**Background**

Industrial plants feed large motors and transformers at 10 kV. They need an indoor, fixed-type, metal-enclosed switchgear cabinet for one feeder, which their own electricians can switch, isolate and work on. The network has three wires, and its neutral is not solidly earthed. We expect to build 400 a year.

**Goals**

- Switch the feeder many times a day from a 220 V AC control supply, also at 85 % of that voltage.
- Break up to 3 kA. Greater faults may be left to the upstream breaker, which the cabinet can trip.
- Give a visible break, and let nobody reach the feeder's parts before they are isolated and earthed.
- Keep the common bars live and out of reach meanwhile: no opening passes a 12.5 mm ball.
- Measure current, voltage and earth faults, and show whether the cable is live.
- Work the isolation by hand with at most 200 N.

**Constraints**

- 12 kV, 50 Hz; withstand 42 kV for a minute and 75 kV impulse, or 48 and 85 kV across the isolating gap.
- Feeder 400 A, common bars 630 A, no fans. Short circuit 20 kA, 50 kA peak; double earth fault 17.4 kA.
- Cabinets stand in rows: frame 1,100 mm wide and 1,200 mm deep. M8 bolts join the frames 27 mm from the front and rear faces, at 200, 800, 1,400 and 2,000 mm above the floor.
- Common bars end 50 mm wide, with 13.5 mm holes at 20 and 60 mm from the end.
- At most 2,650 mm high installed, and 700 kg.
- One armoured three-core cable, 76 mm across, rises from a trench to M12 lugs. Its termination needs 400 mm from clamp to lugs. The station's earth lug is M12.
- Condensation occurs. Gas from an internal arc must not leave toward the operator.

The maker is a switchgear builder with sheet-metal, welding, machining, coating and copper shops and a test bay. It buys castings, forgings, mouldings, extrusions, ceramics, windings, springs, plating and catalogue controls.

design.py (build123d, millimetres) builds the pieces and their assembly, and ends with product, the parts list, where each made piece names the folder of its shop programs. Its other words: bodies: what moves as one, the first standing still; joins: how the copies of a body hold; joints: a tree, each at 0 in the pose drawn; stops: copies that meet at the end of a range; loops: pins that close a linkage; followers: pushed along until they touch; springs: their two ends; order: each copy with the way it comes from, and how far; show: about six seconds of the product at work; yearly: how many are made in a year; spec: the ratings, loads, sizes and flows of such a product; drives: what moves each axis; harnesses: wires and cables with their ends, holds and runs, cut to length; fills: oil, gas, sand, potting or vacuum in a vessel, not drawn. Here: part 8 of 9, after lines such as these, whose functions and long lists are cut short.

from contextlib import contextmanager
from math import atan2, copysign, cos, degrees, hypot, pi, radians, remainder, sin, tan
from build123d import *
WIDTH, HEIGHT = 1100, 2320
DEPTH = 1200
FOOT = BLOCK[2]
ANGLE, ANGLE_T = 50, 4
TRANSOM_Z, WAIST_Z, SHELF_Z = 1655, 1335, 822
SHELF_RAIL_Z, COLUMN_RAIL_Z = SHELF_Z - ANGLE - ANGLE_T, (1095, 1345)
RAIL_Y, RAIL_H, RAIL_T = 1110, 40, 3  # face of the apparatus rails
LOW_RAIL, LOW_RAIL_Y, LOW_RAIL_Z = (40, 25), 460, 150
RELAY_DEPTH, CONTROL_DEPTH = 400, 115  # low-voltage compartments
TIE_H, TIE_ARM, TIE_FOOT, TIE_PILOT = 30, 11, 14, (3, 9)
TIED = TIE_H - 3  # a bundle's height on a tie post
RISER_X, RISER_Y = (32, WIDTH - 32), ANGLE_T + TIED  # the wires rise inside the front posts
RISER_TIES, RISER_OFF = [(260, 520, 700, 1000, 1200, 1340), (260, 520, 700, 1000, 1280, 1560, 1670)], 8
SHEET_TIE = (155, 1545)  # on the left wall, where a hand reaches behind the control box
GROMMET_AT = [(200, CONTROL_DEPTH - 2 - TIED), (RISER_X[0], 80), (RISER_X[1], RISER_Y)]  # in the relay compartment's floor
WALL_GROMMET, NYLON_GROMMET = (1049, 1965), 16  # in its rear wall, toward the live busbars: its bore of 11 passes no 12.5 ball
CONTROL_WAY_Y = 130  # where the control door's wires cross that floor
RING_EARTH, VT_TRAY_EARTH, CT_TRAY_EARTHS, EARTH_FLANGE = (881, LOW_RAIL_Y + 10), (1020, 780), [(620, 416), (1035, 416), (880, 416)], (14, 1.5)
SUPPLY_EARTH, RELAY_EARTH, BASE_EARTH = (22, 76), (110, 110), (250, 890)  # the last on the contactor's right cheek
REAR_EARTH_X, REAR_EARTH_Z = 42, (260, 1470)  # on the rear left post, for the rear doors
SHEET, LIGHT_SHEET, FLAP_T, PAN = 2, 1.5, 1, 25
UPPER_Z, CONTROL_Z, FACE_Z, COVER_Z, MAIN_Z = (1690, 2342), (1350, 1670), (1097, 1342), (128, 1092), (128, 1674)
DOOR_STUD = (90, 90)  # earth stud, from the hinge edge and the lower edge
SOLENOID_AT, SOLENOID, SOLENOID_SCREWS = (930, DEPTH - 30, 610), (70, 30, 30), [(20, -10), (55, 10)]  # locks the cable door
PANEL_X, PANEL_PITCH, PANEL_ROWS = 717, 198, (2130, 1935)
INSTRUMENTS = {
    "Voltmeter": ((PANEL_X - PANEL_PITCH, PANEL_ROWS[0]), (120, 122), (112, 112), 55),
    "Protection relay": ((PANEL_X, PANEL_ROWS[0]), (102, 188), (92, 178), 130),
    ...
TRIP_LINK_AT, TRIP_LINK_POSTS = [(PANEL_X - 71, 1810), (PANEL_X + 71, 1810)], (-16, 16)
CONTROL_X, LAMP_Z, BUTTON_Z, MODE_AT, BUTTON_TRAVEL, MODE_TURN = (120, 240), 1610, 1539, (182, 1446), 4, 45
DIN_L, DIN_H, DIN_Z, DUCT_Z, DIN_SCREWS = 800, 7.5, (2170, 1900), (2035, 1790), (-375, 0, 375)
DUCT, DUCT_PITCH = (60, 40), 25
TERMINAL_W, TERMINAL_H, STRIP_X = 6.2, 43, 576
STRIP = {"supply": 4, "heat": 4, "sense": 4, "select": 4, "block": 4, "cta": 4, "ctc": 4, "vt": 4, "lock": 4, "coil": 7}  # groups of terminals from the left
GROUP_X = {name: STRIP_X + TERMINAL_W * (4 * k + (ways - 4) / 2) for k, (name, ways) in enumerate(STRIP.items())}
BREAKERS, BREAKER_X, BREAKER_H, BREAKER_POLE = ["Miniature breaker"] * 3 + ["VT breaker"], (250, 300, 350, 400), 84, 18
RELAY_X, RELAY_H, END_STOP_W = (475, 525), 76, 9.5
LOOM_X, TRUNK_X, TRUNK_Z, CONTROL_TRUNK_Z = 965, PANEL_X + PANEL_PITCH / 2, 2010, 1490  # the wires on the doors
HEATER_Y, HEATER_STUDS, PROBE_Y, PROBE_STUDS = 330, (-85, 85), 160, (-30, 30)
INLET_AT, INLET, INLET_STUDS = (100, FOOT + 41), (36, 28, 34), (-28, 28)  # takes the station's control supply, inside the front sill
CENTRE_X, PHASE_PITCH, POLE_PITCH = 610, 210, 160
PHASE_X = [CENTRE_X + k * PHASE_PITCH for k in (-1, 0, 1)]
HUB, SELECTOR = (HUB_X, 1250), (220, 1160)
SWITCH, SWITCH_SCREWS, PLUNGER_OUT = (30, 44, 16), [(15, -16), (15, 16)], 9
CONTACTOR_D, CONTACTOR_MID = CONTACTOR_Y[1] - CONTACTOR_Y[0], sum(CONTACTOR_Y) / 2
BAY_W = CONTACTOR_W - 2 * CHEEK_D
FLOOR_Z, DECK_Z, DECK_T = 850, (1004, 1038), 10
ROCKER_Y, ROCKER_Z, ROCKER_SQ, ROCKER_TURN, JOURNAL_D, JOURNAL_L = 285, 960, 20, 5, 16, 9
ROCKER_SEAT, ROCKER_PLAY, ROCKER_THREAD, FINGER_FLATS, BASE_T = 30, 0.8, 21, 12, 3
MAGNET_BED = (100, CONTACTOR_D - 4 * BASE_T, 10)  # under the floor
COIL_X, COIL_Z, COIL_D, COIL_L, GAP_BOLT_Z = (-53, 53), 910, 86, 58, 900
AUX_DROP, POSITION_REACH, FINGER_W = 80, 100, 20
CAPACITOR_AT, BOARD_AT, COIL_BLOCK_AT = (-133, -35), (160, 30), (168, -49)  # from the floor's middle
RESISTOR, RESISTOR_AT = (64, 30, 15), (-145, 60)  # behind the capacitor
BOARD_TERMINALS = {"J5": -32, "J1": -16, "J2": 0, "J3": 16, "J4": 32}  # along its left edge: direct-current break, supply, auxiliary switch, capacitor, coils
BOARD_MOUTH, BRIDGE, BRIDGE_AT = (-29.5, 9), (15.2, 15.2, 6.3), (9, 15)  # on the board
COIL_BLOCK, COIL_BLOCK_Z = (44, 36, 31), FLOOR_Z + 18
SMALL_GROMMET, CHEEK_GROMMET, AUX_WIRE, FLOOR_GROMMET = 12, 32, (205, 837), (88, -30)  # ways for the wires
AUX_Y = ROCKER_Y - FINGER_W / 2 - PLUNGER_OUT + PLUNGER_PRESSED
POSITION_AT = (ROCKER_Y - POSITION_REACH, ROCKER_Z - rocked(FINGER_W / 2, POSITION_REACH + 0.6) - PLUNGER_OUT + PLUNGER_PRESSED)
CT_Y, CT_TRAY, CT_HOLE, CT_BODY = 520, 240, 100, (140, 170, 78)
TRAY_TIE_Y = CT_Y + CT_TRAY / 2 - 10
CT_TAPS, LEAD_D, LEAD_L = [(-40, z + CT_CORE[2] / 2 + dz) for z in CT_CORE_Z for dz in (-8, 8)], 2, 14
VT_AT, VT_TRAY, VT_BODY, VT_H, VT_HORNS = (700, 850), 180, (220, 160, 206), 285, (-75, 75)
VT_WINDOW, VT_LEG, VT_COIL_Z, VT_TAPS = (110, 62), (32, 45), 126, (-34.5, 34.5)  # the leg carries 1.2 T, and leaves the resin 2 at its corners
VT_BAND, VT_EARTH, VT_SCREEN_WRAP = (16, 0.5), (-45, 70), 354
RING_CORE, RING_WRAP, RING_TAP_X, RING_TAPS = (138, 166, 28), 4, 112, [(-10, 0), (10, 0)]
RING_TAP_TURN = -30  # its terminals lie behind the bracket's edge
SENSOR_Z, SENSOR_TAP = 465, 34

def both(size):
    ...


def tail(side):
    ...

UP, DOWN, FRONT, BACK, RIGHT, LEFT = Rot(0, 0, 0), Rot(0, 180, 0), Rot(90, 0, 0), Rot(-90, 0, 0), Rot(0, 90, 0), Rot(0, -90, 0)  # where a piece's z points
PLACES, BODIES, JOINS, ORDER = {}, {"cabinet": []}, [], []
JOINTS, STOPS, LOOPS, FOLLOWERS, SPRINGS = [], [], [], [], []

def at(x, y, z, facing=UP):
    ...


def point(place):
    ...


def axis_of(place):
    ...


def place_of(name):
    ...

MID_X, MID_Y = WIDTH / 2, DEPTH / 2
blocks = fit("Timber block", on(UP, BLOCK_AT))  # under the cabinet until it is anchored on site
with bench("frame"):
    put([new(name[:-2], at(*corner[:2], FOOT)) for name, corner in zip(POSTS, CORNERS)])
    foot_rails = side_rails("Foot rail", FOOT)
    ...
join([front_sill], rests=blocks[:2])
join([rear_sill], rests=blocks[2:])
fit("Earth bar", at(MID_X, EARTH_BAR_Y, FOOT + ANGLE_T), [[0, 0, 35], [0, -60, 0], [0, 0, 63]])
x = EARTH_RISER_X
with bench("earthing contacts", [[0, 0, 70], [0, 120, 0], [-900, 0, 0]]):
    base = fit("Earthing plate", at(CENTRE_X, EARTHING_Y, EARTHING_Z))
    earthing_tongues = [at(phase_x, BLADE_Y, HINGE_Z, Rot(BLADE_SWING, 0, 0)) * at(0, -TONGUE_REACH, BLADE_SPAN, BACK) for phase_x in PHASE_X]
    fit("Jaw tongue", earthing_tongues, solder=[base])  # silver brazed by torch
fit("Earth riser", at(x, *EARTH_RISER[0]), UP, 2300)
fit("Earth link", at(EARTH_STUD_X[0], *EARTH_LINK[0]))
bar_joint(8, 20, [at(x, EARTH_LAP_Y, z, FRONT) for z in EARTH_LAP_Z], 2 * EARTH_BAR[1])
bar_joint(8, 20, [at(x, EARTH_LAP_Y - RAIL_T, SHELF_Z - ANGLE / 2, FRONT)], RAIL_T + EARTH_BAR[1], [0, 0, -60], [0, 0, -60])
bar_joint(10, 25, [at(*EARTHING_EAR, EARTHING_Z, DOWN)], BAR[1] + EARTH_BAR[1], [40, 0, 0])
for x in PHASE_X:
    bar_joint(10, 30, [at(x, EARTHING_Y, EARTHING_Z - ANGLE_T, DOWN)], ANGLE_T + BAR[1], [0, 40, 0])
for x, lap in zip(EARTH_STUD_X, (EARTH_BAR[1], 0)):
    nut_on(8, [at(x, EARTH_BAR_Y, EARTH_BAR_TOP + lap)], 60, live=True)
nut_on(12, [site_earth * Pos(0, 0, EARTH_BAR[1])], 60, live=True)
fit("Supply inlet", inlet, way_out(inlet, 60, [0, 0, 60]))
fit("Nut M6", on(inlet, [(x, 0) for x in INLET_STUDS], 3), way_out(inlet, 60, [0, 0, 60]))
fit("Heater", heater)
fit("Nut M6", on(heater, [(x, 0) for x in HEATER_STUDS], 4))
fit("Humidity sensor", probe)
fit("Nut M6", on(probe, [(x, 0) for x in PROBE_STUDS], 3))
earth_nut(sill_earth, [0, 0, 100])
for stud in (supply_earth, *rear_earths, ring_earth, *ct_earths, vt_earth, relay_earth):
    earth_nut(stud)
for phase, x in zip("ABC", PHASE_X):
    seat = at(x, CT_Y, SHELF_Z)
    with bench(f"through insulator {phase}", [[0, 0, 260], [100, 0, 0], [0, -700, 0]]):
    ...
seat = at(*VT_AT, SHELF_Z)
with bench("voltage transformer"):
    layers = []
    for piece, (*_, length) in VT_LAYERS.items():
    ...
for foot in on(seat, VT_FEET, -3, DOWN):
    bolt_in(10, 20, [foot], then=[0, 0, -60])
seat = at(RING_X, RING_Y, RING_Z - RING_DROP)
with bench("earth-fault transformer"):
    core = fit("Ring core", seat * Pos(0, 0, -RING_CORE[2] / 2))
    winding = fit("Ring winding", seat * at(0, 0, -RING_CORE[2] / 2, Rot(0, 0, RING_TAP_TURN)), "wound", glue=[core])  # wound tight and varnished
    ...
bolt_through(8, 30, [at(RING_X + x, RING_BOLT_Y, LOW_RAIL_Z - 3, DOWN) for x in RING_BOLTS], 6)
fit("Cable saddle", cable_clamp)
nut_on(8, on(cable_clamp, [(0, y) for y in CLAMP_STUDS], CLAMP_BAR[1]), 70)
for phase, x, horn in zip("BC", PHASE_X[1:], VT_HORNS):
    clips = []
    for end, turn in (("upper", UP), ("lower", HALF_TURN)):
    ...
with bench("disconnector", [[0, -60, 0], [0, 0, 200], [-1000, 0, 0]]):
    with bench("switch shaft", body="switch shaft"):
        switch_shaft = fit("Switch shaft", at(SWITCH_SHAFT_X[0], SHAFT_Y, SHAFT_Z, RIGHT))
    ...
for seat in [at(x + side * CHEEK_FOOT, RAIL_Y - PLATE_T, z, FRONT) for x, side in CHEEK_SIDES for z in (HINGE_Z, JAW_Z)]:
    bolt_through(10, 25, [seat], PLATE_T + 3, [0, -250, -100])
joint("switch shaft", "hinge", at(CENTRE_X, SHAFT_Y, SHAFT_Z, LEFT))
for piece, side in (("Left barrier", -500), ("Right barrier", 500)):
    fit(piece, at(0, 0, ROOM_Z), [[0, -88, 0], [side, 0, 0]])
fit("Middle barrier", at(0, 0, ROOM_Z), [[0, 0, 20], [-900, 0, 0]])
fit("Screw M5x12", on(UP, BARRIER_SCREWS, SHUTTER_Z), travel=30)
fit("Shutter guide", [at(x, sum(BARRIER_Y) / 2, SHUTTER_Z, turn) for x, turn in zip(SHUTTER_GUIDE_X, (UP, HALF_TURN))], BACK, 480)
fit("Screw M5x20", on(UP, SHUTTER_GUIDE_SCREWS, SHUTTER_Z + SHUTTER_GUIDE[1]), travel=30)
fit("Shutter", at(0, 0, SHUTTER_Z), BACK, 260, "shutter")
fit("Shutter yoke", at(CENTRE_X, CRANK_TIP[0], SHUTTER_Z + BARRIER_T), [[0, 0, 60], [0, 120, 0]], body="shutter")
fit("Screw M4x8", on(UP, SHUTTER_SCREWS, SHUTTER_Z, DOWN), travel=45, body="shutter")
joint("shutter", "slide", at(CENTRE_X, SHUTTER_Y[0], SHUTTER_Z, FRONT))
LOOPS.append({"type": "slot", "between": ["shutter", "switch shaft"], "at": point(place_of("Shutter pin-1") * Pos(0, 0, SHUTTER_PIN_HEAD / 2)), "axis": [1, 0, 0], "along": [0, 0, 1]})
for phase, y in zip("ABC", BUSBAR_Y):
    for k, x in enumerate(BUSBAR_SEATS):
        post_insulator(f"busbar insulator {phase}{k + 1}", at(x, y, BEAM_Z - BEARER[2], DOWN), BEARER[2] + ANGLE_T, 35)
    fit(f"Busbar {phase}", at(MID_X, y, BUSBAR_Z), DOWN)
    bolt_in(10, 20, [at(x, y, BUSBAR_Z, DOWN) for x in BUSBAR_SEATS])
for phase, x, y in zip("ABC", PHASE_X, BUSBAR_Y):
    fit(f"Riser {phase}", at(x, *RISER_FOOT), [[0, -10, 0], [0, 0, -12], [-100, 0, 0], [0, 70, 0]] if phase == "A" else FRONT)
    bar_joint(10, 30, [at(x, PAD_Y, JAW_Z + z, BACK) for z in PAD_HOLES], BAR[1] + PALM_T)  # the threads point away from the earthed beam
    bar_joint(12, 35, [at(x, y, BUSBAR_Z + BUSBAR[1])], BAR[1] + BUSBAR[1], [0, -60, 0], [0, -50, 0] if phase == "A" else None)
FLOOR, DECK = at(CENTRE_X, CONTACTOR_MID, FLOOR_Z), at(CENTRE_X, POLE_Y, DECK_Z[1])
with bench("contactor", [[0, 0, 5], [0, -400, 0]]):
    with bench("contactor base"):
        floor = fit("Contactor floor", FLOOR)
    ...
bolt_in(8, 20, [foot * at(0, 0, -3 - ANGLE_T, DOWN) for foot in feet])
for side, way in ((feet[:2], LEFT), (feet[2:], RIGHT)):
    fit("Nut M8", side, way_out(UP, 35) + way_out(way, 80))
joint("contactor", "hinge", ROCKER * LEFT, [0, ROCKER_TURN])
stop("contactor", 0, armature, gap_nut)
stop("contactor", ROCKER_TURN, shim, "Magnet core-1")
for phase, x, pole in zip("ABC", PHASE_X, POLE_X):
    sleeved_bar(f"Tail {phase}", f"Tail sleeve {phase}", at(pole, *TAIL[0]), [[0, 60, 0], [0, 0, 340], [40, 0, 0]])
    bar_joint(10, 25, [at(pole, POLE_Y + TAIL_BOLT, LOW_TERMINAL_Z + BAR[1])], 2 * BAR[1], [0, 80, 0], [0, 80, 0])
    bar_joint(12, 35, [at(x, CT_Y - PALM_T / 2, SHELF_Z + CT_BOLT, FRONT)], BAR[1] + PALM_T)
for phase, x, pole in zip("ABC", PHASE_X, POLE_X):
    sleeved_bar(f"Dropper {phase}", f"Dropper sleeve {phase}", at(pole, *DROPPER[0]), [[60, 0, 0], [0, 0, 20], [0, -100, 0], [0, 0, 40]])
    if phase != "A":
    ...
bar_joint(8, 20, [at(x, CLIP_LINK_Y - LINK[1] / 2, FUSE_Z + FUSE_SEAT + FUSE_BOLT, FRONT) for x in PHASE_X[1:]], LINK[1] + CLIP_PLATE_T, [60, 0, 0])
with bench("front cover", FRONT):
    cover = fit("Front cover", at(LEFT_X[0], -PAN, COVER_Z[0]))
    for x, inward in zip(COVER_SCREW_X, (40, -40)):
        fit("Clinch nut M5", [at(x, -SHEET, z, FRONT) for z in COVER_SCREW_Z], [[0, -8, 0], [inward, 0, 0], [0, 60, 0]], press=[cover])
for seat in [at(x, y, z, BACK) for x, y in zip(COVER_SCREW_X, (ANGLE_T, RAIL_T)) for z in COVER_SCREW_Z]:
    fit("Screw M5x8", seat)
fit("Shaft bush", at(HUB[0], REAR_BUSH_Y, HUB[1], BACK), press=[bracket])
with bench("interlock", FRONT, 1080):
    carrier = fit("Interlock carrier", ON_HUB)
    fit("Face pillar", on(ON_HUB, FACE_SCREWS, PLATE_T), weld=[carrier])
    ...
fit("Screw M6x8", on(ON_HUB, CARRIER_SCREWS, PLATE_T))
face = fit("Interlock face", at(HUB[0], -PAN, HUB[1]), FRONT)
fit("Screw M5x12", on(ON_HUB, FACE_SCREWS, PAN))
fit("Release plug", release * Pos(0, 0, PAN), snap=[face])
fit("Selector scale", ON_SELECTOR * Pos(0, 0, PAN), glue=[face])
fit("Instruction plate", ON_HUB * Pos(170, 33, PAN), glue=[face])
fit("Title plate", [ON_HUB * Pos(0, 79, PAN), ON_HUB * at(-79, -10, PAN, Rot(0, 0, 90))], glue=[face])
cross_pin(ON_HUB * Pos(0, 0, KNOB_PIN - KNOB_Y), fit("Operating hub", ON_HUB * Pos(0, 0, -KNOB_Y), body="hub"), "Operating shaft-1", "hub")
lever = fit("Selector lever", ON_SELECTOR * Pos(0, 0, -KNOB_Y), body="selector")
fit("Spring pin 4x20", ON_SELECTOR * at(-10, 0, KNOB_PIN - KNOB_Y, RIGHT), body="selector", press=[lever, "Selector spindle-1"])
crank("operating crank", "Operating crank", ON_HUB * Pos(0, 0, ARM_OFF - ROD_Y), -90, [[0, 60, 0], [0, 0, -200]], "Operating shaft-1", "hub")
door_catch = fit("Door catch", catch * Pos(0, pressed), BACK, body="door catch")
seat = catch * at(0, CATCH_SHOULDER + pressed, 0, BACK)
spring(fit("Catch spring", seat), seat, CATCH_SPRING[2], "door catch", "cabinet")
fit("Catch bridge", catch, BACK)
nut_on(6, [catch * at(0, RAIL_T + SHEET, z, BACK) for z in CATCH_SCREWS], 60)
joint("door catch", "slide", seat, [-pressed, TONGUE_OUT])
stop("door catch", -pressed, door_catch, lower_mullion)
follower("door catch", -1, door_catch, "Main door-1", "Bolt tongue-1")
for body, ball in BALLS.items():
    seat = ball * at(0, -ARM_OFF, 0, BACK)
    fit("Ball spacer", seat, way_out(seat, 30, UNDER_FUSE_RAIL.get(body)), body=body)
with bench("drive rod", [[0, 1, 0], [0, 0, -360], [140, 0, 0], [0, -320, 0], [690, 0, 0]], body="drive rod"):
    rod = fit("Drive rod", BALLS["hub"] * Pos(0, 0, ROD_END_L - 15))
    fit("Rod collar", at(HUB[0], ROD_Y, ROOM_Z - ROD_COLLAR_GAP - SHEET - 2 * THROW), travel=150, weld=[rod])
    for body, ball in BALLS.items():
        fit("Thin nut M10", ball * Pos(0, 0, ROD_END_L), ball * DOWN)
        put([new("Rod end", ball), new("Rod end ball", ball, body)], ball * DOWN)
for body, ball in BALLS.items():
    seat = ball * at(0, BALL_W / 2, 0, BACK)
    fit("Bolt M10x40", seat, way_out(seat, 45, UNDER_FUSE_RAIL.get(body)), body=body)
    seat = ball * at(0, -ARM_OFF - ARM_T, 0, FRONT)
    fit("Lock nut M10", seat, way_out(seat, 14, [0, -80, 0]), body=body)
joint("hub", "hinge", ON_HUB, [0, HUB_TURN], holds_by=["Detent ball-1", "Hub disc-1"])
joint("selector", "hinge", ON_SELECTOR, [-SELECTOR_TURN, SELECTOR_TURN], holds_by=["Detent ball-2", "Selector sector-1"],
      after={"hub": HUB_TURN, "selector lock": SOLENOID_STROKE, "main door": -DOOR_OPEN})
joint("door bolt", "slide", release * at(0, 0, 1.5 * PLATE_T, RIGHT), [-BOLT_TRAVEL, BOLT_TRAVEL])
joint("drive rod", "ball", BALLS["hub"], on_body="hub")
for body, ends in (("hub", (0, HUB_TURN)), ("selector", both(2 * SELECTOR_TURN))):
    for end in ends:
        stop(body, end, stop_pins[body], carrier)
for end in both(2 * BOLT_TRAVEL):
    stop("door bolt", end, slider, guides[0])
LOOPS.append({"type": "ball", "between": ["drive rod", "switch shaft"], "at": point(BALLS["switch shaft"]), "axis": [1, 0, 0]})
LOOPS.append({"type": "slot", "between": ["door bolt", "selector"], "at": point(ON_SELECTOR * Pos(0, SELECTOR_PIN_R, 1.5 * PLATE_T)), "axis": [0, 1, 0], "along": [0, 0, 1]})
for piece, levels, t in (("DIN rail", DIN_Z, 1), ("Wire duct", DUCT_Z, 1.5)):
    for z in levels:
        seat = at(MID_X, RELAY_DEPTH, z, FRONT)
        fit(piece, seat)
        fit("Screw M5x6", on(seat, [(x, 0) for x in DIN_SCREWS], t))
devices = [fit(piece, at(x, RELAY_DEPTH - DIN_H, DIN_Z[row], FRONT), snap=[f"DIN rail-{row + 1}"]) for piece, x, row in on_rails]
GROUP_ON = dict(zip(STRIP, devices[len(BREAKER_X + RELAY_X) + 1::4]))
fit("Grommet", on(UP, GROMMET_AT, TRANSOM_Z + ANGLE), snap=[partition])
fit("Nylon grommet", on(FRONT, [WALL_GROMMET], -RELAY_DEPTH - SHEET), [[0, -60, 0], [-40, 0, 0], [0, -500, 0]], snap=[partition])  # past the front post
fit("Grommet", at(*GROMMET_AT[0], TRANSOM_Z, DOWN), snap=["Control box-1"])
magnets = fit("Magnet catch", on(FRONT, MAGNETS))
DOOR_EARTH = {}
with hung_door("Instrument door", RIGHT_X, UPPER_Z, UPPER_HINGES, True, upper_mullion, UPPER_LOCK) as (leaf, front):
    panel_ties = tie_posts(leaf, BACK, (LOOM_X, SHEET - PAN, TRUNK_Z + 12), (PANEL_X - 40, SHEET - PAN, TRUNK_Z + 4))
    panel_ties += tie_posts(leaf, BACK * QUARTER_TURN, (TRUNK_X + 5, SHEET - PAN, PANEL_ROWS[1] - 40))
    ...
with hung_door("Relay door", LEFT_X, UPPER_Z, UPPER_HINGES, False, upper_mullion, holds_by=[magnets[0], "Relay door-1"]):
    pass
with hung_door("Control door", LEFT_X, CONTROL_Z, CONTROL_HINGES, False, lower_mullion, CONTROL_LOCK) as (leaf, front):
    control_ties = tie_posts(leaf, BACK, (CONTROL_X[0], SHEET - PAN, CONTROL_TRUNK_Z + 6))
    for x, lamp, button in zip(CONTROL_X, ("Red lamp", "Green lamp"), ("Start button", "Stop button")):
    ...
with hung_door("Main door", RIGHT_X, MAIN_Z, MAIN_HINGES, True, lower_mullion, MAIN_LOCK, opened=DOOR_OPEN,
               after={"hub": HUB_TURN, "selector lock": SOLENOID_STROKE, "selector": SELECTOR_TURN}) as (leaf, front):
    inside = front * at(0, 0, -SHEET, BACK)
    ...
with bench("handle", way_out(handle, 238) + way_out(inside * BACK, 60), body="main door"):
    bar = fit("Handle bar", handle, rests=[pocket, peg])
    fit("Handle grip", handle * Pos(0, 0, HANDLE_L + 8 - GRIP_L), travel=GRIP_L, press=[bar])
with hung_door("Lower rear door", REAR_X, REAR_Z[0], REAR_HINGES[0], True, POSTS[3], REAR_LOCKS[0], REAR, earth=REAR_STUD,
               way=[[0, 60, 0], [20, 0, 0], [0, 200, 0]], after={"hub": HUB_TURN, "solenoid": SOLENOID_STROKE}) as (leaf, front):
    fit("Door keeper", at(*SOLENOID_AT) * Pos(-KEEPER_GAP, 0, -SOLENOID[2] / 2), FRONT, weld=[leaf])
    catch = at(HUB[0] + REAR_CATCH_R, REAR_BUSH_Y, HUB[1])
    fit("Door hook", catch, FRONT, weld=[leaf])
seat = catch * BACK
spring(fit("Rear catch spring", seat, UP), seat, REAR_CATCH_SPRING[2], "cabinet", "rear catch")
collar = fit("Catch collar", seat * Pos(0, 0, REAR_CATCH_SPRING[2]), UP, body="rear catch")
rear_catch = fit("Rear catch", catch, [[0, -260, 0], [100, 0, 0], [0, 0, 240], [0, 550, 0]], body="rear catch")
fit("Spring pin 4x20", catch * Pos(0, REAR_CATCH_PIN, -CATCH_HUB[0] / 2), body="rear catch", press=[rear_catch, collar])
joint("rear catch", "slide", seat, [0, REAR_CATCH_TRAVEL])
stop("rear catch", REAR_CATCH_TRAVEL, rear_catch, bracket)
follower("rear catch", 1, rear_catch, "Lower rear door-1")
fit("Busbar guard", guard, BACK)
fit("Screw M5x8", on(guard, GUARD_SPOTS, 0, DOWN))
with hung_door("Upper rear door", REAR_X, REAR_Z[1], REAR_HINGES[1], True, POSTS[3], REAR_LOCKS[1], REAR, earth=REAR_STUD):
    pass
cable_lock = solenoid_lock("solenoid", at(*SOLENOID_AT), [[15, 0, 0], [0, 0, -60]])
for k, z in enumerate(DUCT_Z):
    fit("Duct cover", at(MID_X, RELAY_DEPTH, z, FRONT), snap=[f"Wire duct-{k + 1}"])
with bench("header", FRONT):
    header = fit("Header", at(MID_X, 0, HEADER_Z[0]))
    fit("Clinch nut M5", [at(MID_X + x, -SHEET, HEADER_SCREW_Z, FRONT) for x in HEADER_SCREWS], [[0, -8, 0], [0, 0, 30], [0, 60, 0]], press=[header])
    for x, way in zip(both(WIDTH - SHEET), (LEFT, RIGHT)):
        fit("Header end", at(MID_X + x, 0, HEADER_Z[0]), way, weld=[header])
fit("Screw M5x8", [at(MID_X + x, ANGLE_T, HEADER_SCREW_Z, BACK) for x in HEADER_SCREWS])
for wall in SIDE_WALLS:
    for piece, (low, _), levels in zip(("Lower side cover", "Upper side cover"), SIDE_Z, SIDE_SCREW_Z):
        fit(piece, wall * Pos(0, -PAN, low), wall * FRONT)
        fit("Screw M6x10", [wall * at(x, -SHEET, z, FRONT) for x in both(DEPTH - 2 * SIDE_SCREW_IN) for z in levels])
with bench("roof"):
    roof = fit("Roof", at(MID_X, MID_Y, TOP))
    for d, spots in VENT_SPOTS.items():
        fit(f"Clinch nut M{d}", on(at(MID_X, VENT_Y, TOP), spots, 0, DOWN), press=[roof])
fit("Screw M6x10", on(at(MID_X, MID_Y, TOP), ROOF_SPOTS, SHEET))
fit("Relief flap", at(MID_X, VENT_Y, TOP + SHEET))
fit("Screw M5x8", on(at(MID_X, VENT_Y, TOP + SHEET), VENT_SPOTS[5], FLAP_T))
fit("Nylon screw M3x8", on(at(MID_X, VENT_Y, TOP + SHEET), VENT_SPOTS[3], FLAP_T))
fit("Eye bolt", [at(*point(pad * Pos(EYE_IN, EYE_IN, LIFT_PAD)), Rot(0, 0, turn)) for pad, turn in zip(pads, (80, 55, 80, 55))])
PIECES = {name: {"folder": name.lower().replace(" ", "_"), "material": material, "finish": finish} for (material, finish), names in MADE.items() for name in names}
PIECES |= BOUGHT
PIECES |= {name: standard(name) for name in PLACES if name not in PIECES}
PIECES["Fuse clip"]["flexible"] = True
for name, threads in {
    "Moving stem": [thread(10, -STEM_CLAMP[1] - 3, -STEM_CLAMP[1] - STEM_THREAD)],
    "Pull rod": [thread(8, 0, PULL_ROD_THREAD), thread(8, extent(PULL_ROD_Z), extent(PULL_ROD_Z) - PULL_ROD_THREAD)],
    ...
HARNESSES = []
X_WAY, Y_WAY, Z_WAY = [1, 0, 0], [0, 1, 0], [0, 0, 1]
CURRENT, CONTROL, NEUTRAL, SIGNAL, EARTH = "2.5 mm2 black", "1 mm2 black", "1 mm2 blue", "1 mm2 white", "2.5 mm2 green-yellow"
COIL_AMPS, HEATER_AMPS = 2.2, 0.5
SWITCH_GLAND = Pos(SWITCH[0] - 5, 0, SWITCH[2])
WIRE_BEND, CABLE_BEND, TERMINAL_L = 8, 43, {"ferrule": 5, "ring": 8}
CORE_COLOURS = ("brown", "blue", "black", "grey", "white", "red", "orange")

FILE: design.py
class Harness:
    """Ends, holds, runs, wires and cables, laid after the step that puts a copy."""

    def __init__(self, name, after, bend=WIRE_BEND):
        self.ends, self.holds, self.runs, self.wires, self.cables = {}, {}, [], [], []
        HARNESSES.append({"name": name, "after": after, **vars(self)})
        self.bend = bend

    def end(self, name, copy, spot, out, row=X_WAY, pitch=6, by="ferrule"):
        self.ends[name] = {"on": copy, "by": by, "at": list(spot), "out": axis_of(out), "row": row, "pitch": pitch}

    def rings(self, name, copy, d, seats, out):
        """Ring lugs under screws or nuts, all on one face."""
        pins = {str(k + 1): point(seat) for k, seat in enumerate(seats)}
        middle = [sum(values) / len(pins) for values in zip(*pins.values())]
        self.ends[name] = {"on": copy, "by": f"ring M{d}", "at": middle, "out": axis_of(out), "row": axis_of(seats[0]), "pins": pins}

    def earth(self, name, stud, out):
        self.rings(name, stud, 6, [place_of(stud) * Pos(0, 0, EARTH_FLANGE[1])], out)

    def board(self, reference):
        mouth = place_of("Rectifier board-1") * Pos(BOARD_MOUTH[0], BOARD_TERMINALS[reference], BOARD_MOUTH[1])
        self.ends[reference] = {"board": "Rectifier board-1", "ref": reference, "at": point(mouth), "out": axis_of(LEFT)}

    def fork(self, name, spot, along):
        self.holds[name] = {"at": list(spot), "along": along}
        return name

    def ties(self, posts, bundle, high=TIED):
        """Ties a bundle of that diameter to tie posts, over their feet; with a negative one, on their other side."""
        names = [f"tie{name.rsplit('-')[-1]}" for name in posts]
        for name, base in zip(names, posts):
            seat = place_of(base) * Pos(TIE_ARM - 3, (bundle + copysign(SHEET, bundle)) / 2, high)
            self.holds[name] = {"tie": base, "at": point(seat), "along": axis_of(seat * RIGHT)}
        return names

    def run(self, *via, cover=None, within=None, bend=None, spare=0):
        """Led along ends, holds and points, and dressed by hand if it is of single wires; each stretch is cut to its way, less the terminals and what the bends save."""
        way, corners, named, bend = [via[0]], [], self.ends | self.holds, bend or self.bend
        for step in via[1:]:
            if not isinstance(step, str):
                corners.append(list(step))
                continue
            first, last = named[way[-1]], named[step]
            spots = [Vector(spot) for spot in (first["at"], *corners, last["at"])]
            legs = [b - a for a, b in zip(spots, spots[1:])]
            saved = sum((2 - pi / 2) * bend * (a.get_angle(b) / 90) ** 3 for a, b in zip(legs, legs[1:]))
            saved += sum(TERMINAL_L.get(end.get("by", "").partition(" ")[0], 0) for end in (first, last))
            way, corners = [*way, round(sum(leg.length for leg in legs) - saved + spare), *corners, step], []
        self.runs.append({"via": way, **{word: value for word, value in (("dressed", bend == WIRE_BEND), ("cover", cover), ("in", within)) if value}})

    def loop(self, *via, **words):
        """Hangs free across a hinge."""
        self.runs.append({"via": list(via), **words})

    def wire(self, net, size, pins, amps=0.1):
        """From pin to pin; two wires that meet at a pin share a twin ferrule."""
        pins = pins.split()
        self.wires += [[net, first, second, size, amps] for first, second in zip(pins, pins[1:])]

    def jacket(self, name, spot, along):
        """Where a cable's jacket ends."""
        self.ends[name] = {"by": "strip", "at": list(spot), "along": along}
        return name

    def cable(self, size, first, second, nets, amps=0.1, pins=range(1, len(CORE_COLOURS) + 1), tails=(), kind="cable"):
        """Its cores go from the first end's pins to these pins of the second; from a jacket's end they go on to the tails."""
        cores = [[net, str(k + 1), str(pin), *(["green-yellow", 0] if net == "PE" else [colour, amps])] for k, (net, pin, colour) in enumerate(zip(nets.split(), pins, CORE_COLOURS))]
        self.cables.append({"kind": f"{len(cores)}x{size} {kind}", "from": first, "to": second, "cores": cores})
        for (net, pin, _, colour, amps), tail in zip(cores, tails):
            self.wire(net, f"{size} mm2 {colour}", f"{tail} {first}.{pin}", amps)

    def duct(self, z, ends, side, share=1):
        """Branches through a duct's slots to ends above and below it, so many from each fork; the trunk comes from the left (-1) or the right (1). Returns its forks."""
        ends = sorted(ends, key=lambda name: -side * self.ends[name]["at"][0])
        aside = {name: remainder(self.ends[name]["at"][0] - MID_X, DUCT_PITCH) for name in ends}  # from the nearest slot
        under = {name: Vector(self.ends[name]["at"][0] - aside[name], DUCT_Y, z) for name in ends}
        forks = [self.fork(f"to {name}", under[name] + (side * (self.bend + 17), 0, 0), X_WAY) for name in ends[:-1:share]]
        for k, name in enumerate(ends):
            self.run(forks[min(k // share, len(forks) - 1)], under[name], name, spare=abs(aside[name]))
        self.run(*forks, cover="ties")
        return forks

    def strip(self, groups, out):
        """The lower or the upper clamps of groups of terminals."""
        for name in groups:
            self.end(f"x{name}", GROUP_ON[name], (GROUP_X[name], DUCT_Y, DIN_Z[1] + axis_of(out)[2] * TERMINAL_H / 2), out, pitch=TERMINAL_W)
        return [f"x{name}" for name in groups]


DUCT_Y, DOOR_WIRE_Y, SHELF_WIRE_Z, RELAY_WIRE_Z = RELAY_DEPTH - 22, SHEET - PAN + TIED, SHELF_Z + TIED, TRANSOM_Z + ANGLE + SHEET + TIED

# Contactor
BLOCK_X, BLOCK_Y = [CENTRE_X + COIL_BLOCK_AT[0] + x for x in both(COIL_BLOCK[0])], CONTACTOR_MID + COIL_BLOCK_AT[1]
BOARD_Y = {reference: CONTACTOR_MID + BOARD_AT[1] + y for reference, y in BOARD_TERMINALS.items()}
FLOOR_WIRE_Z, COIL_LEAD_Y = FLOOR_Z + 6, 232
loom = Harness("Coils", "@magnet")
loom.board("J4")
loom.run(loom.fork("fork", (690, BOARD_Y["J4"], FLOOR_WIRE_Z + 6), X_WAY), "J4", cover="sleeve")
for k, x in enumerate(CENTRE_X + x for x in COIL_X):
    loom.end(f"coil{k + 1}", f"Closing coil-{k + 1}", (x, COIL_LEAD_Y, COIL_Z - COIL_D / 2 + 4), DOWN, pitch=4, by="lead")
    loom.run(f"coil{k + 1}", (x, COIL_LEAD_Y, FLOOR_WIRE_Z + 2), (x, BOARD_Y["J4"], FLOOR_WIRE_Z + 8), "fork", cover="sleeve")
# Like ends are linked, so that one pole is north and the other south: 2 x 2600 turns round the iron
for net, colour, pins in (("COIL", "red", "J4.2 coil1.1"), ("LINK", "black", "coil1.2 coil2.2"), ("DC-", "blue", "coil2.1 J4.1")):
    loom.wire(net, f"0.75 mm2 {colour}", pins, COIL_AMPS)

loom = Harness("Capacitor", "Coil terminal block-1")
loom.board("J3")
x, y, z = point(FLOOR * Pos(*CAPACITOR_AT) * Pos(0, 28, 21))
loom.end("can", "Holding capacitor-1", (x, y, z), BACK, by="lead")
loom.holds["floor"] = {"by": "tape", "on": "Contactor floor-1", "at": [CENTRE_X, BOARD_Y["J3"], FLOOR_Z + 2.2], "along": X_WAY}
loom.end("resistor", "Damping resistor-1", point(FLOOR * Pos(*RESISTOR_AT) * Pos(RESISTOR[0] / 2, 0, 10)), RIGHT, Y_WAY, by="lead")
fork = loom.fork("fork", (545, BOARD_Y["J3"], FLOOR_Z + 3), X_WAY)
loom.run("can", (x, y + 30, z), (x + 45, BOARD_Y["J3"] - 8, FLOOR_Z + 4), fork, cover="sleeve")
loom.run("resistor", fork, cover="sleeve")
loom.run(fork, "floor", (690, BOARD_Y["J3"], FLOOR_Z + 2.5), "J3", cover="sleeve")
for net, pins in (("LF", "can.1 J3.1"), ("DAMP", "can.2 resistor.1"), ("AC", "resistor.2 J3.2")):
    loom.wire(net, "0.75 mm2 red", pins, 0.5)

loom = Harness("Auxiliary", "Coil terminal block-1")
x, (hole_x, hole_y, _) = CENTRE_X - BAY_W / 2 - BASE_T - SWITCH[2] / 2 - 4, point(FLOOR * Pos(*FLOOR_GROMMET))
loom.end("switch", auxiliary_switch, (x, AUX_Y - SWITCH[0], ROCKER_Z - AUX_DROP), FRONT, Z_WAY)
loom.end("position", position_switch, (x, POSITION_AT[0], POSITION_AT[1] - SWITCH[0]), DOWN, Y_WAY)
loom.end("block", "Coil terminal block-1", (BLOCK_X[0], BLOCK_Y, COIL_BLOCK_Z), LEFT, Y_WAY, 5)
loom.holds["bed"] = {"by": "tape", "on": "Magnet bed-1", "at": [580, hole_y, FLOOR_Z - BASE_T - MAGNET_BED[2] - 3.5], "along": X_WAY}
fork = loom.fork("fork", (hole_x, hole_y, FLOOR_Z + 4), Z_WAY)
switches = loom.fork("switches", (x, hole_y, AUX_WIRE[1] + 26), Z_WAY)
loom.run("switch", (x, hole_y, ROCKER_Z - AUX_DROP), switches)
loom.run("position", (x, POSITION_AT[0], ROCKER_Z - AUX_DROP + 8), (x, hole_y, ROCKER_Z - AUX_DROP - 6), switches)
loom.run(switches, (x - 4, *AUX_WIRE), (430, *AUX_WIRE), (520, hole_y, FLOOR_Z - 17), "bed", (hole_x - 30, hole_y, FLOOR_Z - 19), (hole_x, hole_y, FLOOR_Z - 19), fork, cover="sleeve")
loom.run(fork, (hole_x, hole_y, COIL_BLOCK_Z), (hole_x + 20, BLOCK_Y, COIL_BLOCK_Z), "block", cover="sleeve")
for reference, off in (("J5", 16), ("J1", 8), ("J2", 0)):
    loom.board(reference)
    loom.run(fork, (hole_x, hole_y, COIL_BLOCK_Z), (hole_x + off, BOARD_Y[reference], FLOOR_WIRE_Z + 6), reference, cover="sleeve")
for net, colour, pins in (("CLOSE", "black", "block.1 J1.1"), ("N1", "blue", "block.2 J1.2"), ("AC", "red", "switch.1 J2.1"), ("LF", "red", "switch.2 J2.2"),
                          ("DC+", "red", "block.6 J5.2"), ("COIL", "orange", "block.7 J5.1")):
    loom.wire(net, f"0.75 mm2 {colour}", pins, COIL_AMPS)
for pin, net in enumerate(("L1", "ON", "OFF"), 1):
    loom.wire(net, "0.75 mm2 black", f"position.{pin} block.{pin + 2}")

# Earth leads of the contactor, the voltage transformer, and the doors that carry no devices
loom = Harness("Contactor earth", "Magnet catch-1")
loom.earth("base", base_earth, DOWN)
loom.earth("tray", ct_earths[2], FRONT)
loom.run("base", (CENTRE_X + BAY_W / 2 + 6, BASE_EARTH[0], SHELF_Z + 20), (CT_TRAY_EARTHS[2][0], BASE_EARTH[0], SHELF_Z + 4), "tray")
loom.wire("PE", "4 mm2 green-yellow", "base.1 tray.1", 0)

loom = Harness("VT earth", "Magnet catch-1")
VT_FACE = at(VT_AT[0] + VT_BODY[0] / 2, VT_AT[1], SHELF_Z)
loom.rings("core", vt_screws[-1], 6, [VT_FACE * at(0, *VT_EARTH, RIGHT)], DOWN)
loom.earth("tray", vt_earth, LEFT)
loom.run("core", point(VT_FACE * Pos(4, VT_EARTH[0], 4)), (VT_TRAY_EARTH[0] - 60, VT_TRAY_EARTH[1], SHELF_Z + 3), "tray")
loom.wire("PE", EARTH, "core.1 tray.1", 0)

DOOR_LEADS = [("relay door", relay_earth, LEFT, 330, (85, 50, 1770)), ("main door", sill_earth, UP, 320, (1030, -70, 280))]
DOOR_LEADS += [(f"{level} rear door", stud, UP, 240, (70, DEPTH + 12, z + 100)) for level, stud, z in zip(("lower", "upper"), rear_earths, REAR_EARTH_Z)]
for name, stud, out, length, sag in DOOR_LEADS:
    loom = Harness(f"{name.capitalize()} earth", cable_lock[0])
    loom.earth("frame", stud, out)
    loom.earth("door", DOOR_EARTH[name], out)
    loom.loop("frame", length, list(sag), "door")
    loom.wire("PE", f"{EARTH} flex", "frame.1 door.1", 0)

# Right post: control cables from the transformers, the contactor, the disconnector and the solenoid lock
loom = Harness("Secondary", cable_lock[0], CABLE_BEND)
x, low_y, low_z, tray_y = RISER_X[1], LOW_RAIL_Y - 6, LOW_RAIL_Z + 6, TRAY_TIE_Y - 7
forks = loom.duct(DUCT_Z[1], loom.strip(list(STRIP)[5:], DOWN), 1, share=2)
ring = place_of("Ring body-1") * Rot(0, 0, RING_TAP_TURN)
loom.rings("ring", "Ring body-1", 6, [ring * at(RING_TAP_X, *spot, RIGHT) for spot in RING_TAPS], DOWN)
loom.earth("rail", ring_earth, RIGHT)
loom.rings("vt", "VT body-1", 6, [VT_FACE * at(0, y, VT_COIL_Z, RIGHT) for y in VT_TAPS], DOWN)
loom.end("coil", "Coil terminal block-1", (BLOCK_X[1], BLOCK_Y, COIL_BLOCK_Z), RIGHT, Y_WAY, 5)
lock = at(*SOLENOID_AT) * Pos(SOLENOID[0], 0, -SOLENOID[2] / 2)
loom.end("lock", cable_lock[0], point(lock), RIGHT, Y_WAY)
loom.end("earthed", earthed_switch, point(place_of(earthed_switch) * SWITCH_GLAND), RIGHT, Y_WAY)
for k, (phase, ct_x, stud) in enumerate(zip("AC", PHASE_X[::2], ct_earths), 1):
    name = f"ct{phase.lower()}"
    loom.rings(name, f"CT body-{k}", 6, [place_of(f"CT body-{k}") * at(CT_BODY[0] / 2, *spot, RIGHT) for spot in CT_TAPS], BACK)
    loom.run(name, loom.jacket(f"jacket{k}", (ct_x + 84, CT_Y + 50, SHELF_WIRE_Z + 6), Y_WAY), bend=WIRE_BEND)
    loom.cable(2.5, f"jacket{k}", f"x{name}", f"P{phase}1 P{phase}2 M{phase}1 M{phase}2", 5, tails=[f"{name}.{pin}" for pin in (1, 2, 3, 4)])
    loom.earth(f"tray{k}", stud, LEFT)
    loom.run(name, (ct_x + 84, CT_Y + 10, SHELF_Z + 40), (ct_x + 104, CT_Y - 10, SHELF_Z + 4), (ct_x + 104, CT_TRAY_EARTHS[0][1], SHELF_Z + 4), f"tray{k}", bend=WIRE_BEND)
    for pin, core in ((2, "P"), (4, "M")):
        loom.wire(f"{core}{phase}2>PE", EARTH, f"{name}.{pin} tray{k}.1", 0)
ring_x, ring_y, _ = point(ring * Pos(RING_TAP_X + 12, 0, 0))
loom.run("ring", (ring_x, ring_y, low_z + 6), (ring_x + 12, low_y, low_z), loom.fork("low", (RING_EARTH[0] + 10, low_y, low_z), X_WAY), cover="sleeve")
loom.run("low", *loom.ties(low_ties, -9, 6), (x + 24, low_y, low_z), (x + 24, low_y - 90, low_z + 6), *loom.ties(foot_ties[1:], 9), (x, RISER_Y, FOOT + ANGLE_T + TIED),
         *loom.ties(riser_ties[1][:3], 9), loom.fork("side", (x, RISER_Y, SHELF_Z), Z_WAY))
loom.run("side", loom.fork("shelf", (x, RISER_Y, SHELF_WIRE_Z + 80), Z_WAY), *loom.ties(riser_ties[1][3:], 24), (x, RISER_Y, RELAY_WIRE_Z + 40), *loom.ties(relay_ties[1], 24),
         (x, DUCT_Y, DUCT_Z[1]), loom.fork("duct", (MID_X + DIN_L / 2 + 20, DUCT_Y, DUCT_Z[1]), X_WAY), forks[0], cover="ties")
loom.run("low", (RING_EARTH[0] + 55, low_y, low_z + 25), (RING_EARTH[0] + 55, RING_EARTH[1], low_z), "rail", bend=WIRE_BEND)
loom.run("jacket1", (PHASE_X[0] + 84, tray_y, SHELF_WIRE_Z), *loom.ties(tray_ties[:2], 11), loom.fork("tray", (960, tray_y, SHELF_WIRE_Z), X_WAY), *loom.ties(tray_ties[2:], 20),
         (x + 14, tray_y, SHELF_WIRE_Z), *loom.ties(edge_ties, 20), loom.fork("wall", (x + 10, 110, SHELF_WIRE_Z), Y_WAY), (x, RISER_Y, SHELF_WIRE_Z), "shelf", cover="spiral")
loom.run("jacket2", (PHASE_X[2] + 84, tray_y, SHELF_WIRE_Z), "tray", cover="spiral")
loom.run("vt", (825, VT_AT[1], SHELF_WIRE_Z), *loom.ties(vt_ties, 7), (840, tray_y, SHELF_WIRE_Z), "tray")
loom.run("coil", (850, BLOCK_Y, COIL_BLOCK_Z), (900, BLOCK_Y, SHELF_WIRE_Z), *loom.ties(shelf_ties, 9), (x + 10, BLOCK_Y, SHELF_WIRE_Z), "wall", cover="spiral")
(_, y, z), side_z = point(lock), SHELF_RAIL_Z - TIED
loom.run("lock", (x, y, z), (x, y - 90, z), (x, y - 210, side_z), *loom.ties(lock_ties, 7), (x, RISER_Y + 6, side_z), "side")
x, z = WALL_GROMMET
loom.run("earthed", *loom.ties(upper_ties[:1], 7), spare=6)
loom.run(*loom.ties(upper_ties[:1], 7), (x, RAIL_Y - TIED, z), *loom.ties(upper_ties[1:], 7),
         (x, DUCT_Y - 40, z), (x, DUCT_Y, DUCT_Z[1] + 10), "duct")
loom.cable(1.5, "vt", "xvt", "U1 U2", 0.3)
loom.cable(2.5, "ring", "xvt", "I01 I02", 1, (3, 4))
loom.wire("I02>PE", EARTH, "ring.2 rail.1", 0)
loom.cable(1, "coil", "xcoil", "CLOSE N1 L1 ON OFF DC+ COIL", COIL_AMPS)
loom.cable(1, "lock", "xlock", "FREE N2")
loom.cable(1, "earthed", "xlock", "DEAD FREE", pins=(3, 1))

# Left post: supply, earth, heater, sensors, selector switch and selector lock
loom = Harness("Services", "Magnet catch-1", CABLE_BEND)
x, sensor_y, sensor_z = RISER_X[0], RAIL_Y + 11, SENSOR_Z + RAIL_H / 2 + TIED
forks = loom.duct(DUCT_Z[1], loom.strip(list(STRIP)[:5], DOWN), -1)
loom.end("inlet", "Supply inlet-1", point(inlet * Pos(-INLET[0] / 2, 0, INLET[2] - 8)), LEFT, Z_WAY, 8)
loom.earth("frame", supply_earth, FRONT)
loom.end("heater", "Heater-1", point(heater * Pos(-70, 0, 26)), FRONT, Z_WAY, 8.5, "lead")
loom.end("probe", "Humidity sensor-1", point(probe * Pos(0, 12, 10)), RIGHT, Y_WAY, 4, "lead")
select_x, _, select_z = select = point(place_of(selector_switch) * SWITCH_GLAND)
loom.end("select", selector_switch, select, BACK, Z_WAY)
magnet_x, _, magnet_z = magnet = point(selector_seat * Pos(SOLENOID[0], 0, -SOLENOID[2] / 2))
loom.end("magnet", selector_lock[0], magnet, BACK)
loom.run("inlet", (x, RISER_Y, INLET_AT[1]), loom.fork("foot", (x, RISER_Y, FOOT + 110), Z_WAY))

loom.run("foot", *loom.ties(riser_ties[0][:3], 14), loom.fork("shelf", (x, RISER_Y, SHELF_Z), Z_WAY), *loom.ties(riser_ties[0][3:4], 17),
         loom.fork("column", (x, RISER_Y, SELECTOR[1]), Z_WAY), *loom.ties(riser_ties[0][4:-1], 20), (x, RISER_Y, RISER_TIES[0][-1] + 50), (x, SHEET_TIE[0], SHEET_TIE[1] - 50),
         *loom.ties(riser_ties[0][-1:], 20), (x, SHEET_TIE[0], SHEET_TIE[1] + 45), (*GROMMET_AT[1], TRANSOM_Z + 10), (*GROMMET_AT[1], RELAY_WIRE_Z + 20),
         *loom.ties(relay_ties[0], 20), (x, DUCT_Y, DUCT_Z[1]), loom.fork("duct", (MID_X - DIN_L / 2, DUCT_Y, DUCT_Z[1]), X_WAY), cover="ties")
loom.run("duct", forks[0], within="Wire duct-2")
loom.run("frame", (SUPPLY_EARTH[0], RISER_Y - 6, FOOT + 8), "foot", bend=WIRE_BEND)
loom.run("heater", *loom.ties(foot_ties[:1], 7), (x, RISER_Y + 6, FOOT + ANGLE_T + TIED), "foot")
loom.jacket("jacket", (PHASE_X[0] - 140, sensor_y, sensor_z), X_WAY)
for k, (phase, sensor_x) in enumerate(zip("ABC", PHASE_X), 1):
    loom.rings(f"sensor{k}", f"Voltage sensor-{k}", 5, [at(sensor_x, RAIL_Y, SENSOR_Z + SENSOR_TAP, BACK)], LEFT)
    if phase != "C":
        loom.run(f"sensor{k}", loom.fork(f"phase {phase}", (sensor_x - 80, sensor_y, sensor_z), X_WAY), bend=WIRE_BEND)
loom.run("sensor3", *loom.ties(sensor_ties[:1], 3), "phase B", *loom.ties(sensor_ties[1:2], 4), "phase A", "jacket", bend=WIRE_BEND)
loom.run("jacket", *loom.ties(sensor_ties[2:], 6), (x, sensor_y, sensor_z), (x, sensor_y, side_z), *loom.ties(side_ties, 6),
         loom.fork("side", (x, 90, side_z), Y_WAY), (x, RISER_Y + 8, side_z), "shelf")
loom.run("probe", (x + 60, PROBE_Y, SHELF_RAIL_Z - 10), (x + 60, PROBE_Y + 80, side_z), (x, PROBE_Y + 80, side_z), "side")
z = COLUMN_RAIL_Z[0] - 4
loom.run("select", (select_x, 90, select_z), (select_x + 8, 75, z), loom.fork("interlock", (SELECTOR[0] + 20, RISER_Y + 6, z), X_WAY))
loom.run("magnet", (magnet_x, 135, magnet_z), (magnet_x, 135, z), (magnet_x, RISER_Y + 16, z), "interlock")
loom.run("interlock", *loom.ties(column_ties, 12), (x + 8, RISER_Y, z), "column")
loom.cable(2.5, "inlet", "xsupply", "L N PE", 6)
loom.cable(1, "heater", "xheat", "HEAT N3 PE", HEATER_AMPS, kind="silicone cable")
loom.cable(0.5, "jacket", "xsense", "SA SB SC", 0.001, tails=[f"sensor{k}.1" for k in (1, 2, 3)], kind="screened cable")
loom.cable(1, "select", "xselect", "RUN WORK")
loom.cable(1, "magnet", "xblock", "CLEAR N1")
loom.cable(0.25, "probe", "xselect", "RH1 RH2", 0.001, (3, 4), kind="screened cable")
loom.wire("PE", "4 mm2 green-yellow", "frame.1 xsupply.4", 0)

# Relay compartment and doors
loom = Harness("Panel", cable_lock[0])
for k, (device, x) in enumerate(zip(devices, BREAKER_X), 1):
    for name, out in ((f"q{k}", DOWN), (f"feed{k}", UP)):
        loom.end(name, device, (x, DUCT_Y, DIN_Z[0] + axis_of(out)[2] * BREAKER_H / 2), out, pitch=BREAKER_POLE)
for k, x in enumerate(RELAY_X, 1):
    loom.end(f"k{k}", f"Auxiliary relay-{k}", (x, DUCT_Y, DIN_Z[0] - RELAY_H / 2), DOWN)
forks = loom.duct(DUCT_Z[0], ["q1", "q2", "q3", "q4", "k1", "k2", *loom.strip(STRIP, UP)], -1)
x, z = BREAKER_X[0] - 2 * DUCT_PITCH, DIN_Z[0] + BREAKER_H
tops = {f"feed{k}": breaker_x for k, breaker_x in enumerate(BREAKER_X, 1)}
for name, off in (("break1", -12), ("break2", 12)):
    tops[name] = RELAY_X[0] + off
    loom.end(name, "Auxiliary relay-1", (tops[name], DUCT_Y, DIN_Z[0] + RELAY_H / 2), UP)
loom.run(forks[0], (x, DUCT_Y, DUCT_Z[0]), (x, DUCT_Y, z), *[loom.fork(f"over {name}", (x - 20, DUCT_Y, z), X_WAY) for name, x in tops.items()], cover="ties")
for name, x in tops.items():
    loom.run(f"over {name}", (x, DUCT_Y, z), name)

(hole_x, hole_y), x, y = GROMMET_AT[0], ANGLE_T + SHEET + TIED, DOOR_WIRE_Y + 10
(fixed,), (moving,) = loom.ties(box_ties, 11), loom.ties(control_ties, 11)
loom.run(forks[0], (x, DUCT_Y, DUCT_Z[0]), *loom.ties(wall_ties[:1], 11), (x, CONTROL_WAY_Y, DUCT_Z[0]), *loom.ties(wall_ties[1:2], 11),
         (x, CONTROL_WAY_Y, DUCT_Z[1]), (hole_x, CONTROL_WAY_Y, DUCT_Z[1] - 50), (hole_x, hole_y, DUCT_Z[1] - 50), fixed, cover="spiral")
loom.loop(fixed, 360, [hole_x, hole_y, CONTROL_TRUNK_Z], [80, hole_y, CONTROL_TRUNK_Z - 20], [70, 35, CONTROL_TRUNK_Z], moving, cover="spiral")
middle = sum(CONTROL_X) / 2
loom.run(moving, loom.fork("control", (middle - 30, DOOR_WIRE_Y, CONTROL_TRUNK_Z), X_WAY), (middle, y, CONTROL_TRUNK_Z),
         *[loom.fork(name, (middle, y, z - 18), Z_WAY) for name, z in (("buttons", BUTTON_Z), ("lamps", LAMP_Z))], cover="ties")
for fork, z, pieces in (("lamps", LAMP_Z, ("Red lamp", "Green lamp")), ("buttons", BUTTON_Z, ("Start button", "Stop button"))):
    for piece, x, out in zip(pieces, CONTROL_X, (RIGHT, LEFT)):
        name = piece.split()[0].lower()
        loom.end(name, f"{piece}-1", (x + 10 * axis_of(out)[0], y, z), out, Y_WAY)
        loom.run(fork, (middle, y, z), name)
loom.end("mode", "Mode switch-1", (MODE_AT[0], y + 5, MODE_AT[1] + 10), UP, Y_WAY)
loom.run("control", (MODE_AT[0], y + 5, CONTROL_TRUNK_Z), "mode")
loom.earth("door1", DOOR_EARTH["control door"], RIGHT)
loom.run("control", (middle - 10, -2, CONTROL_TRUNK_Z - 4), (middle - 12, -10, CONTROL_TRUNK_Z - 24), (middle - 28, -18, CONTROL_Z[0] + DOOR_STUD[1]), "door1")

x, y, z = WIDTH - ANGLE_T - SHEET - TIED, DOOR_WIRE_Y, TRUNK_Z
(fixed,), (moving,) = loom.ties(wall_ties[2:], 23), loom.ties(panel_ties[:1], 23)
loom.run(forks[-1], (x, DUCT_Y, DUCT_Z[0]), fixed, cover="spiral")
loom.loop(fixed, 500, [x - 20, 170, z - 110], [x - 20, 70, z - 110], [x - 40, 30, z - 10], moving, cover="spiral")
forks = {name: loom.fork(f"to {name}", (x, y, z), X_WAY) for name, x in (("meter", PANEL_X + PANEL_PITCH + 20), ("links", TRUNK_X + 25), ("relay", PANEL_X + 25))}
loom.run(moving, *forks.values(), cover="spiral")
loom.run(forks["links"], (TRUNK_X, y, z), *loom.ties(panel_ties[2:], 8), loom.fork("links", (TRUNK_X, y, TRIP_LINK_AT[0][1] + 40), Z_WAY), cover="spiral")
loom.earth("door2", DOOR_EARTH["instrument door"], LEFT)
loom.run("links", (TRUNK_X + 10, -18, UPPER_Z[0] + DOOR_STUD[1]), "door2")
for k, (x, link_z) in enumerate(TRIP_LINK_AT, 1):
    loom.rings(f"link{k}", f"Trip link-{k}", 4, trip_lugs[2 * k - 2:2 * k], RIGHT)
    loom.run("links", (TRUNK_X, y, link_z + 10), *[(x + 70, y, link_z)] * (k == 1), f"link{k}")
for name, fork, (piece, ((x, level), *_, deep)) in zip(("volt", "relay", "meter", "live", "humid"), ("relay", "relay", "meter", "relay", "meter"), INSTRUMENTS.items()):
    out = DOWN if level > z else UP
    loom.end(name, f"{piece}-1", (x, deep + 5 - PAN, level + 7 * axis_of(out)[2]), out, pitch=5)
    loom.run(forks[fork], *loom.ties(panel_ties[1:2] * (name == "volt"), 5), (x, deep + 5 - PAN, z), name)

for net, size, pins, amps in (
    ("L", "2.5 mm2 brown", "xsupply.1 feed1.1 feed2.1 feed3.1", 6), ("N", "2.5 mm2 blue", "xsupply.2 feed1.2 feed2.2 feed3.2", 6),
    ("PE", EARTH, "xsupply.3 door1.1", 0), ("PE", EARTH, "xsupply.4 door2.1", 0), ("PE", "1 mm2 green-yellow", "xsense.4 live.4", 0),
    ("L1", CONTROL, "stop.1 q1.1 k1.5 xcoil.3 relay.14", COIL_AMPS), ("N1", NEUTRAL, "green.2 red.2 q1.2 k1.2 k2.2 xblock.2 xcoil.2", COIL_AMPS), ("CLOSE", CONTROL, "k1.6 xcoil.1", COIL_AMPS),
    ("DC+", CONTROL, "xcoil.6 break1.1", COIL_AMPS), ("SERIES", CONTROL, "break1.2 break2.1", COIL_AMPS), ("COIL", CONTROL, "break2.2 xcoil.7", COIL_AMPS),
    ("L2", CONTROL, "q2.1 live.5 meter.7 relay.9 live.8", 0.2), ("N2", NEUTRAL, "relay.10 meter.8 live.6 q2.2 xlock.2", 0.2),
    ("L3", CONTROL, "q3.1 humid.1", HEATER_AMPS), ("N3", NEUTRAL, "humid.2 q3.2 xheat.2", HEATER_AMPS), ("HEAT", CONTROL, "humid.3 xheat.1", HEATER_AMPS),
    ("U1", CONTROL, "xvt.1 feed4.1", 0.3), ("U", CONTROL, "q4.1 meter.5 relay.7 volt.1", 0.3), ("U2", CONTROL, "xvt.2 meter.6 relay.8 volt.2", 0.3),
):
    loom.wire(net, f"{size} flex", pins, amps)
# Contacts. K1: 3-4 hold, 5-6 rectifier, and on top the two that break the coils. K2: 3-4 break, 5-6 hold. Protection relay: 14-11 trip, 12-13 close, 15-16 open, 17-18 upstream. Live indicator: 8-7 and 9-10 dead
for net, pins in {
    "STOP": "mode.1 stop.2 k2.5 relay.15", "HOLD": "relay.16 k1.3", "READY": "mode.2 start.1", "REMOTE": "mode.3 relay.12", "ORDER": "relay.13 link2.1",
    "RUN": "start.2 k1.4 xselect.1 link2.2", "WORK": "xselect.2 k2.3", "PULL": "k2.4 k1.1", "FAULT": "relay.11 link1.1", "TRIP": "k2.6 link1.2 k2.1",
    "ON": "xcoil.4 red.1", "OFF": "green.1 xcoil.5 live.9", "CLEAR": "live.10 xblock.1", "DEAD": "live.7 xlock.3", "UP1": "relay.17 xblock.3", "UP2": "relay.18 xblock.4",
}.items():
    loom.wire(net, f"{CONTROL} flex", pins)
for pin in (1, 2):
    for k, phase in enumerate("AC"):
        loom.wire(f"P{phase}{pin}", f"{CURRENT} flex", f"xct{phase.lower()}.{pin} relay.{2 * k + pin}", 5)
        loom.wire(f"M{phase}{pin}", f"{CURRENT} flex", f"xct{phase.lower()}.{pin + 2} meter.{2 * k + pin}", 5)
    loom.wire(f"I0{pin}", f"{CURRENT} flex", f"xvt.{pin + 2} relay.{pin + 4}", 1)
    loom.wire(f"RH{pin}", f"{SIGNAL} flex", f"xselect.{pin + 2} humid.{pin + 3}", 0.001)
for pin, phase in enumerate("ABC", 1):
    loom.wire(f"S{phase}", f"{SIGNAL} flex", f"xsense.{pin} live.{pin}", 0.001)

SHUT_DOORS = ["instrument door", "relay door", "control door", "lower rear door", "upper rear door"]
LOCKS = [entry["name"] for entry in JOINTS if entry["name"].endswith("lock") and entry["type"] == "hinge"]

product = {
    "name": "Fixed 12 kV switchgear cabinet with vacuum contactor",
    "yearly": 400,
    "pieces": PIECES,
    "bodies": BODIES,
    "joins": JOINS,
    "joints": JOINTS,
    "stops": STOPS,
    "loops": LOOPS,

    "followers": FOLLOWERS,
    "springs": SPRINGS,
    # The springs ask 50 N m of the magnet as the contacts touch, and 55 N m shut. At 85 % of the voltage it gives 83 N m at the touch, and holds with 75 N m;
    # it lets go at half the voltage. Both coils pull, and only to close: the spring opens. Each solenoid likewise only draws its bolt
    "drives": [{"joint": "contactor", "by": ["Closing coil-1", "Armature-1"], "rated": 75, "peak": 115, "speed": 50, "brake": False},
               *[{"joint": name, "by": parts, "rated": 4, "peak": 15, "speed": 120, "brake": False} for name, parts in (("solenoid", cable_lock), ("selector lock", selector_lock))]],
    "harnesses": HARNESSES,
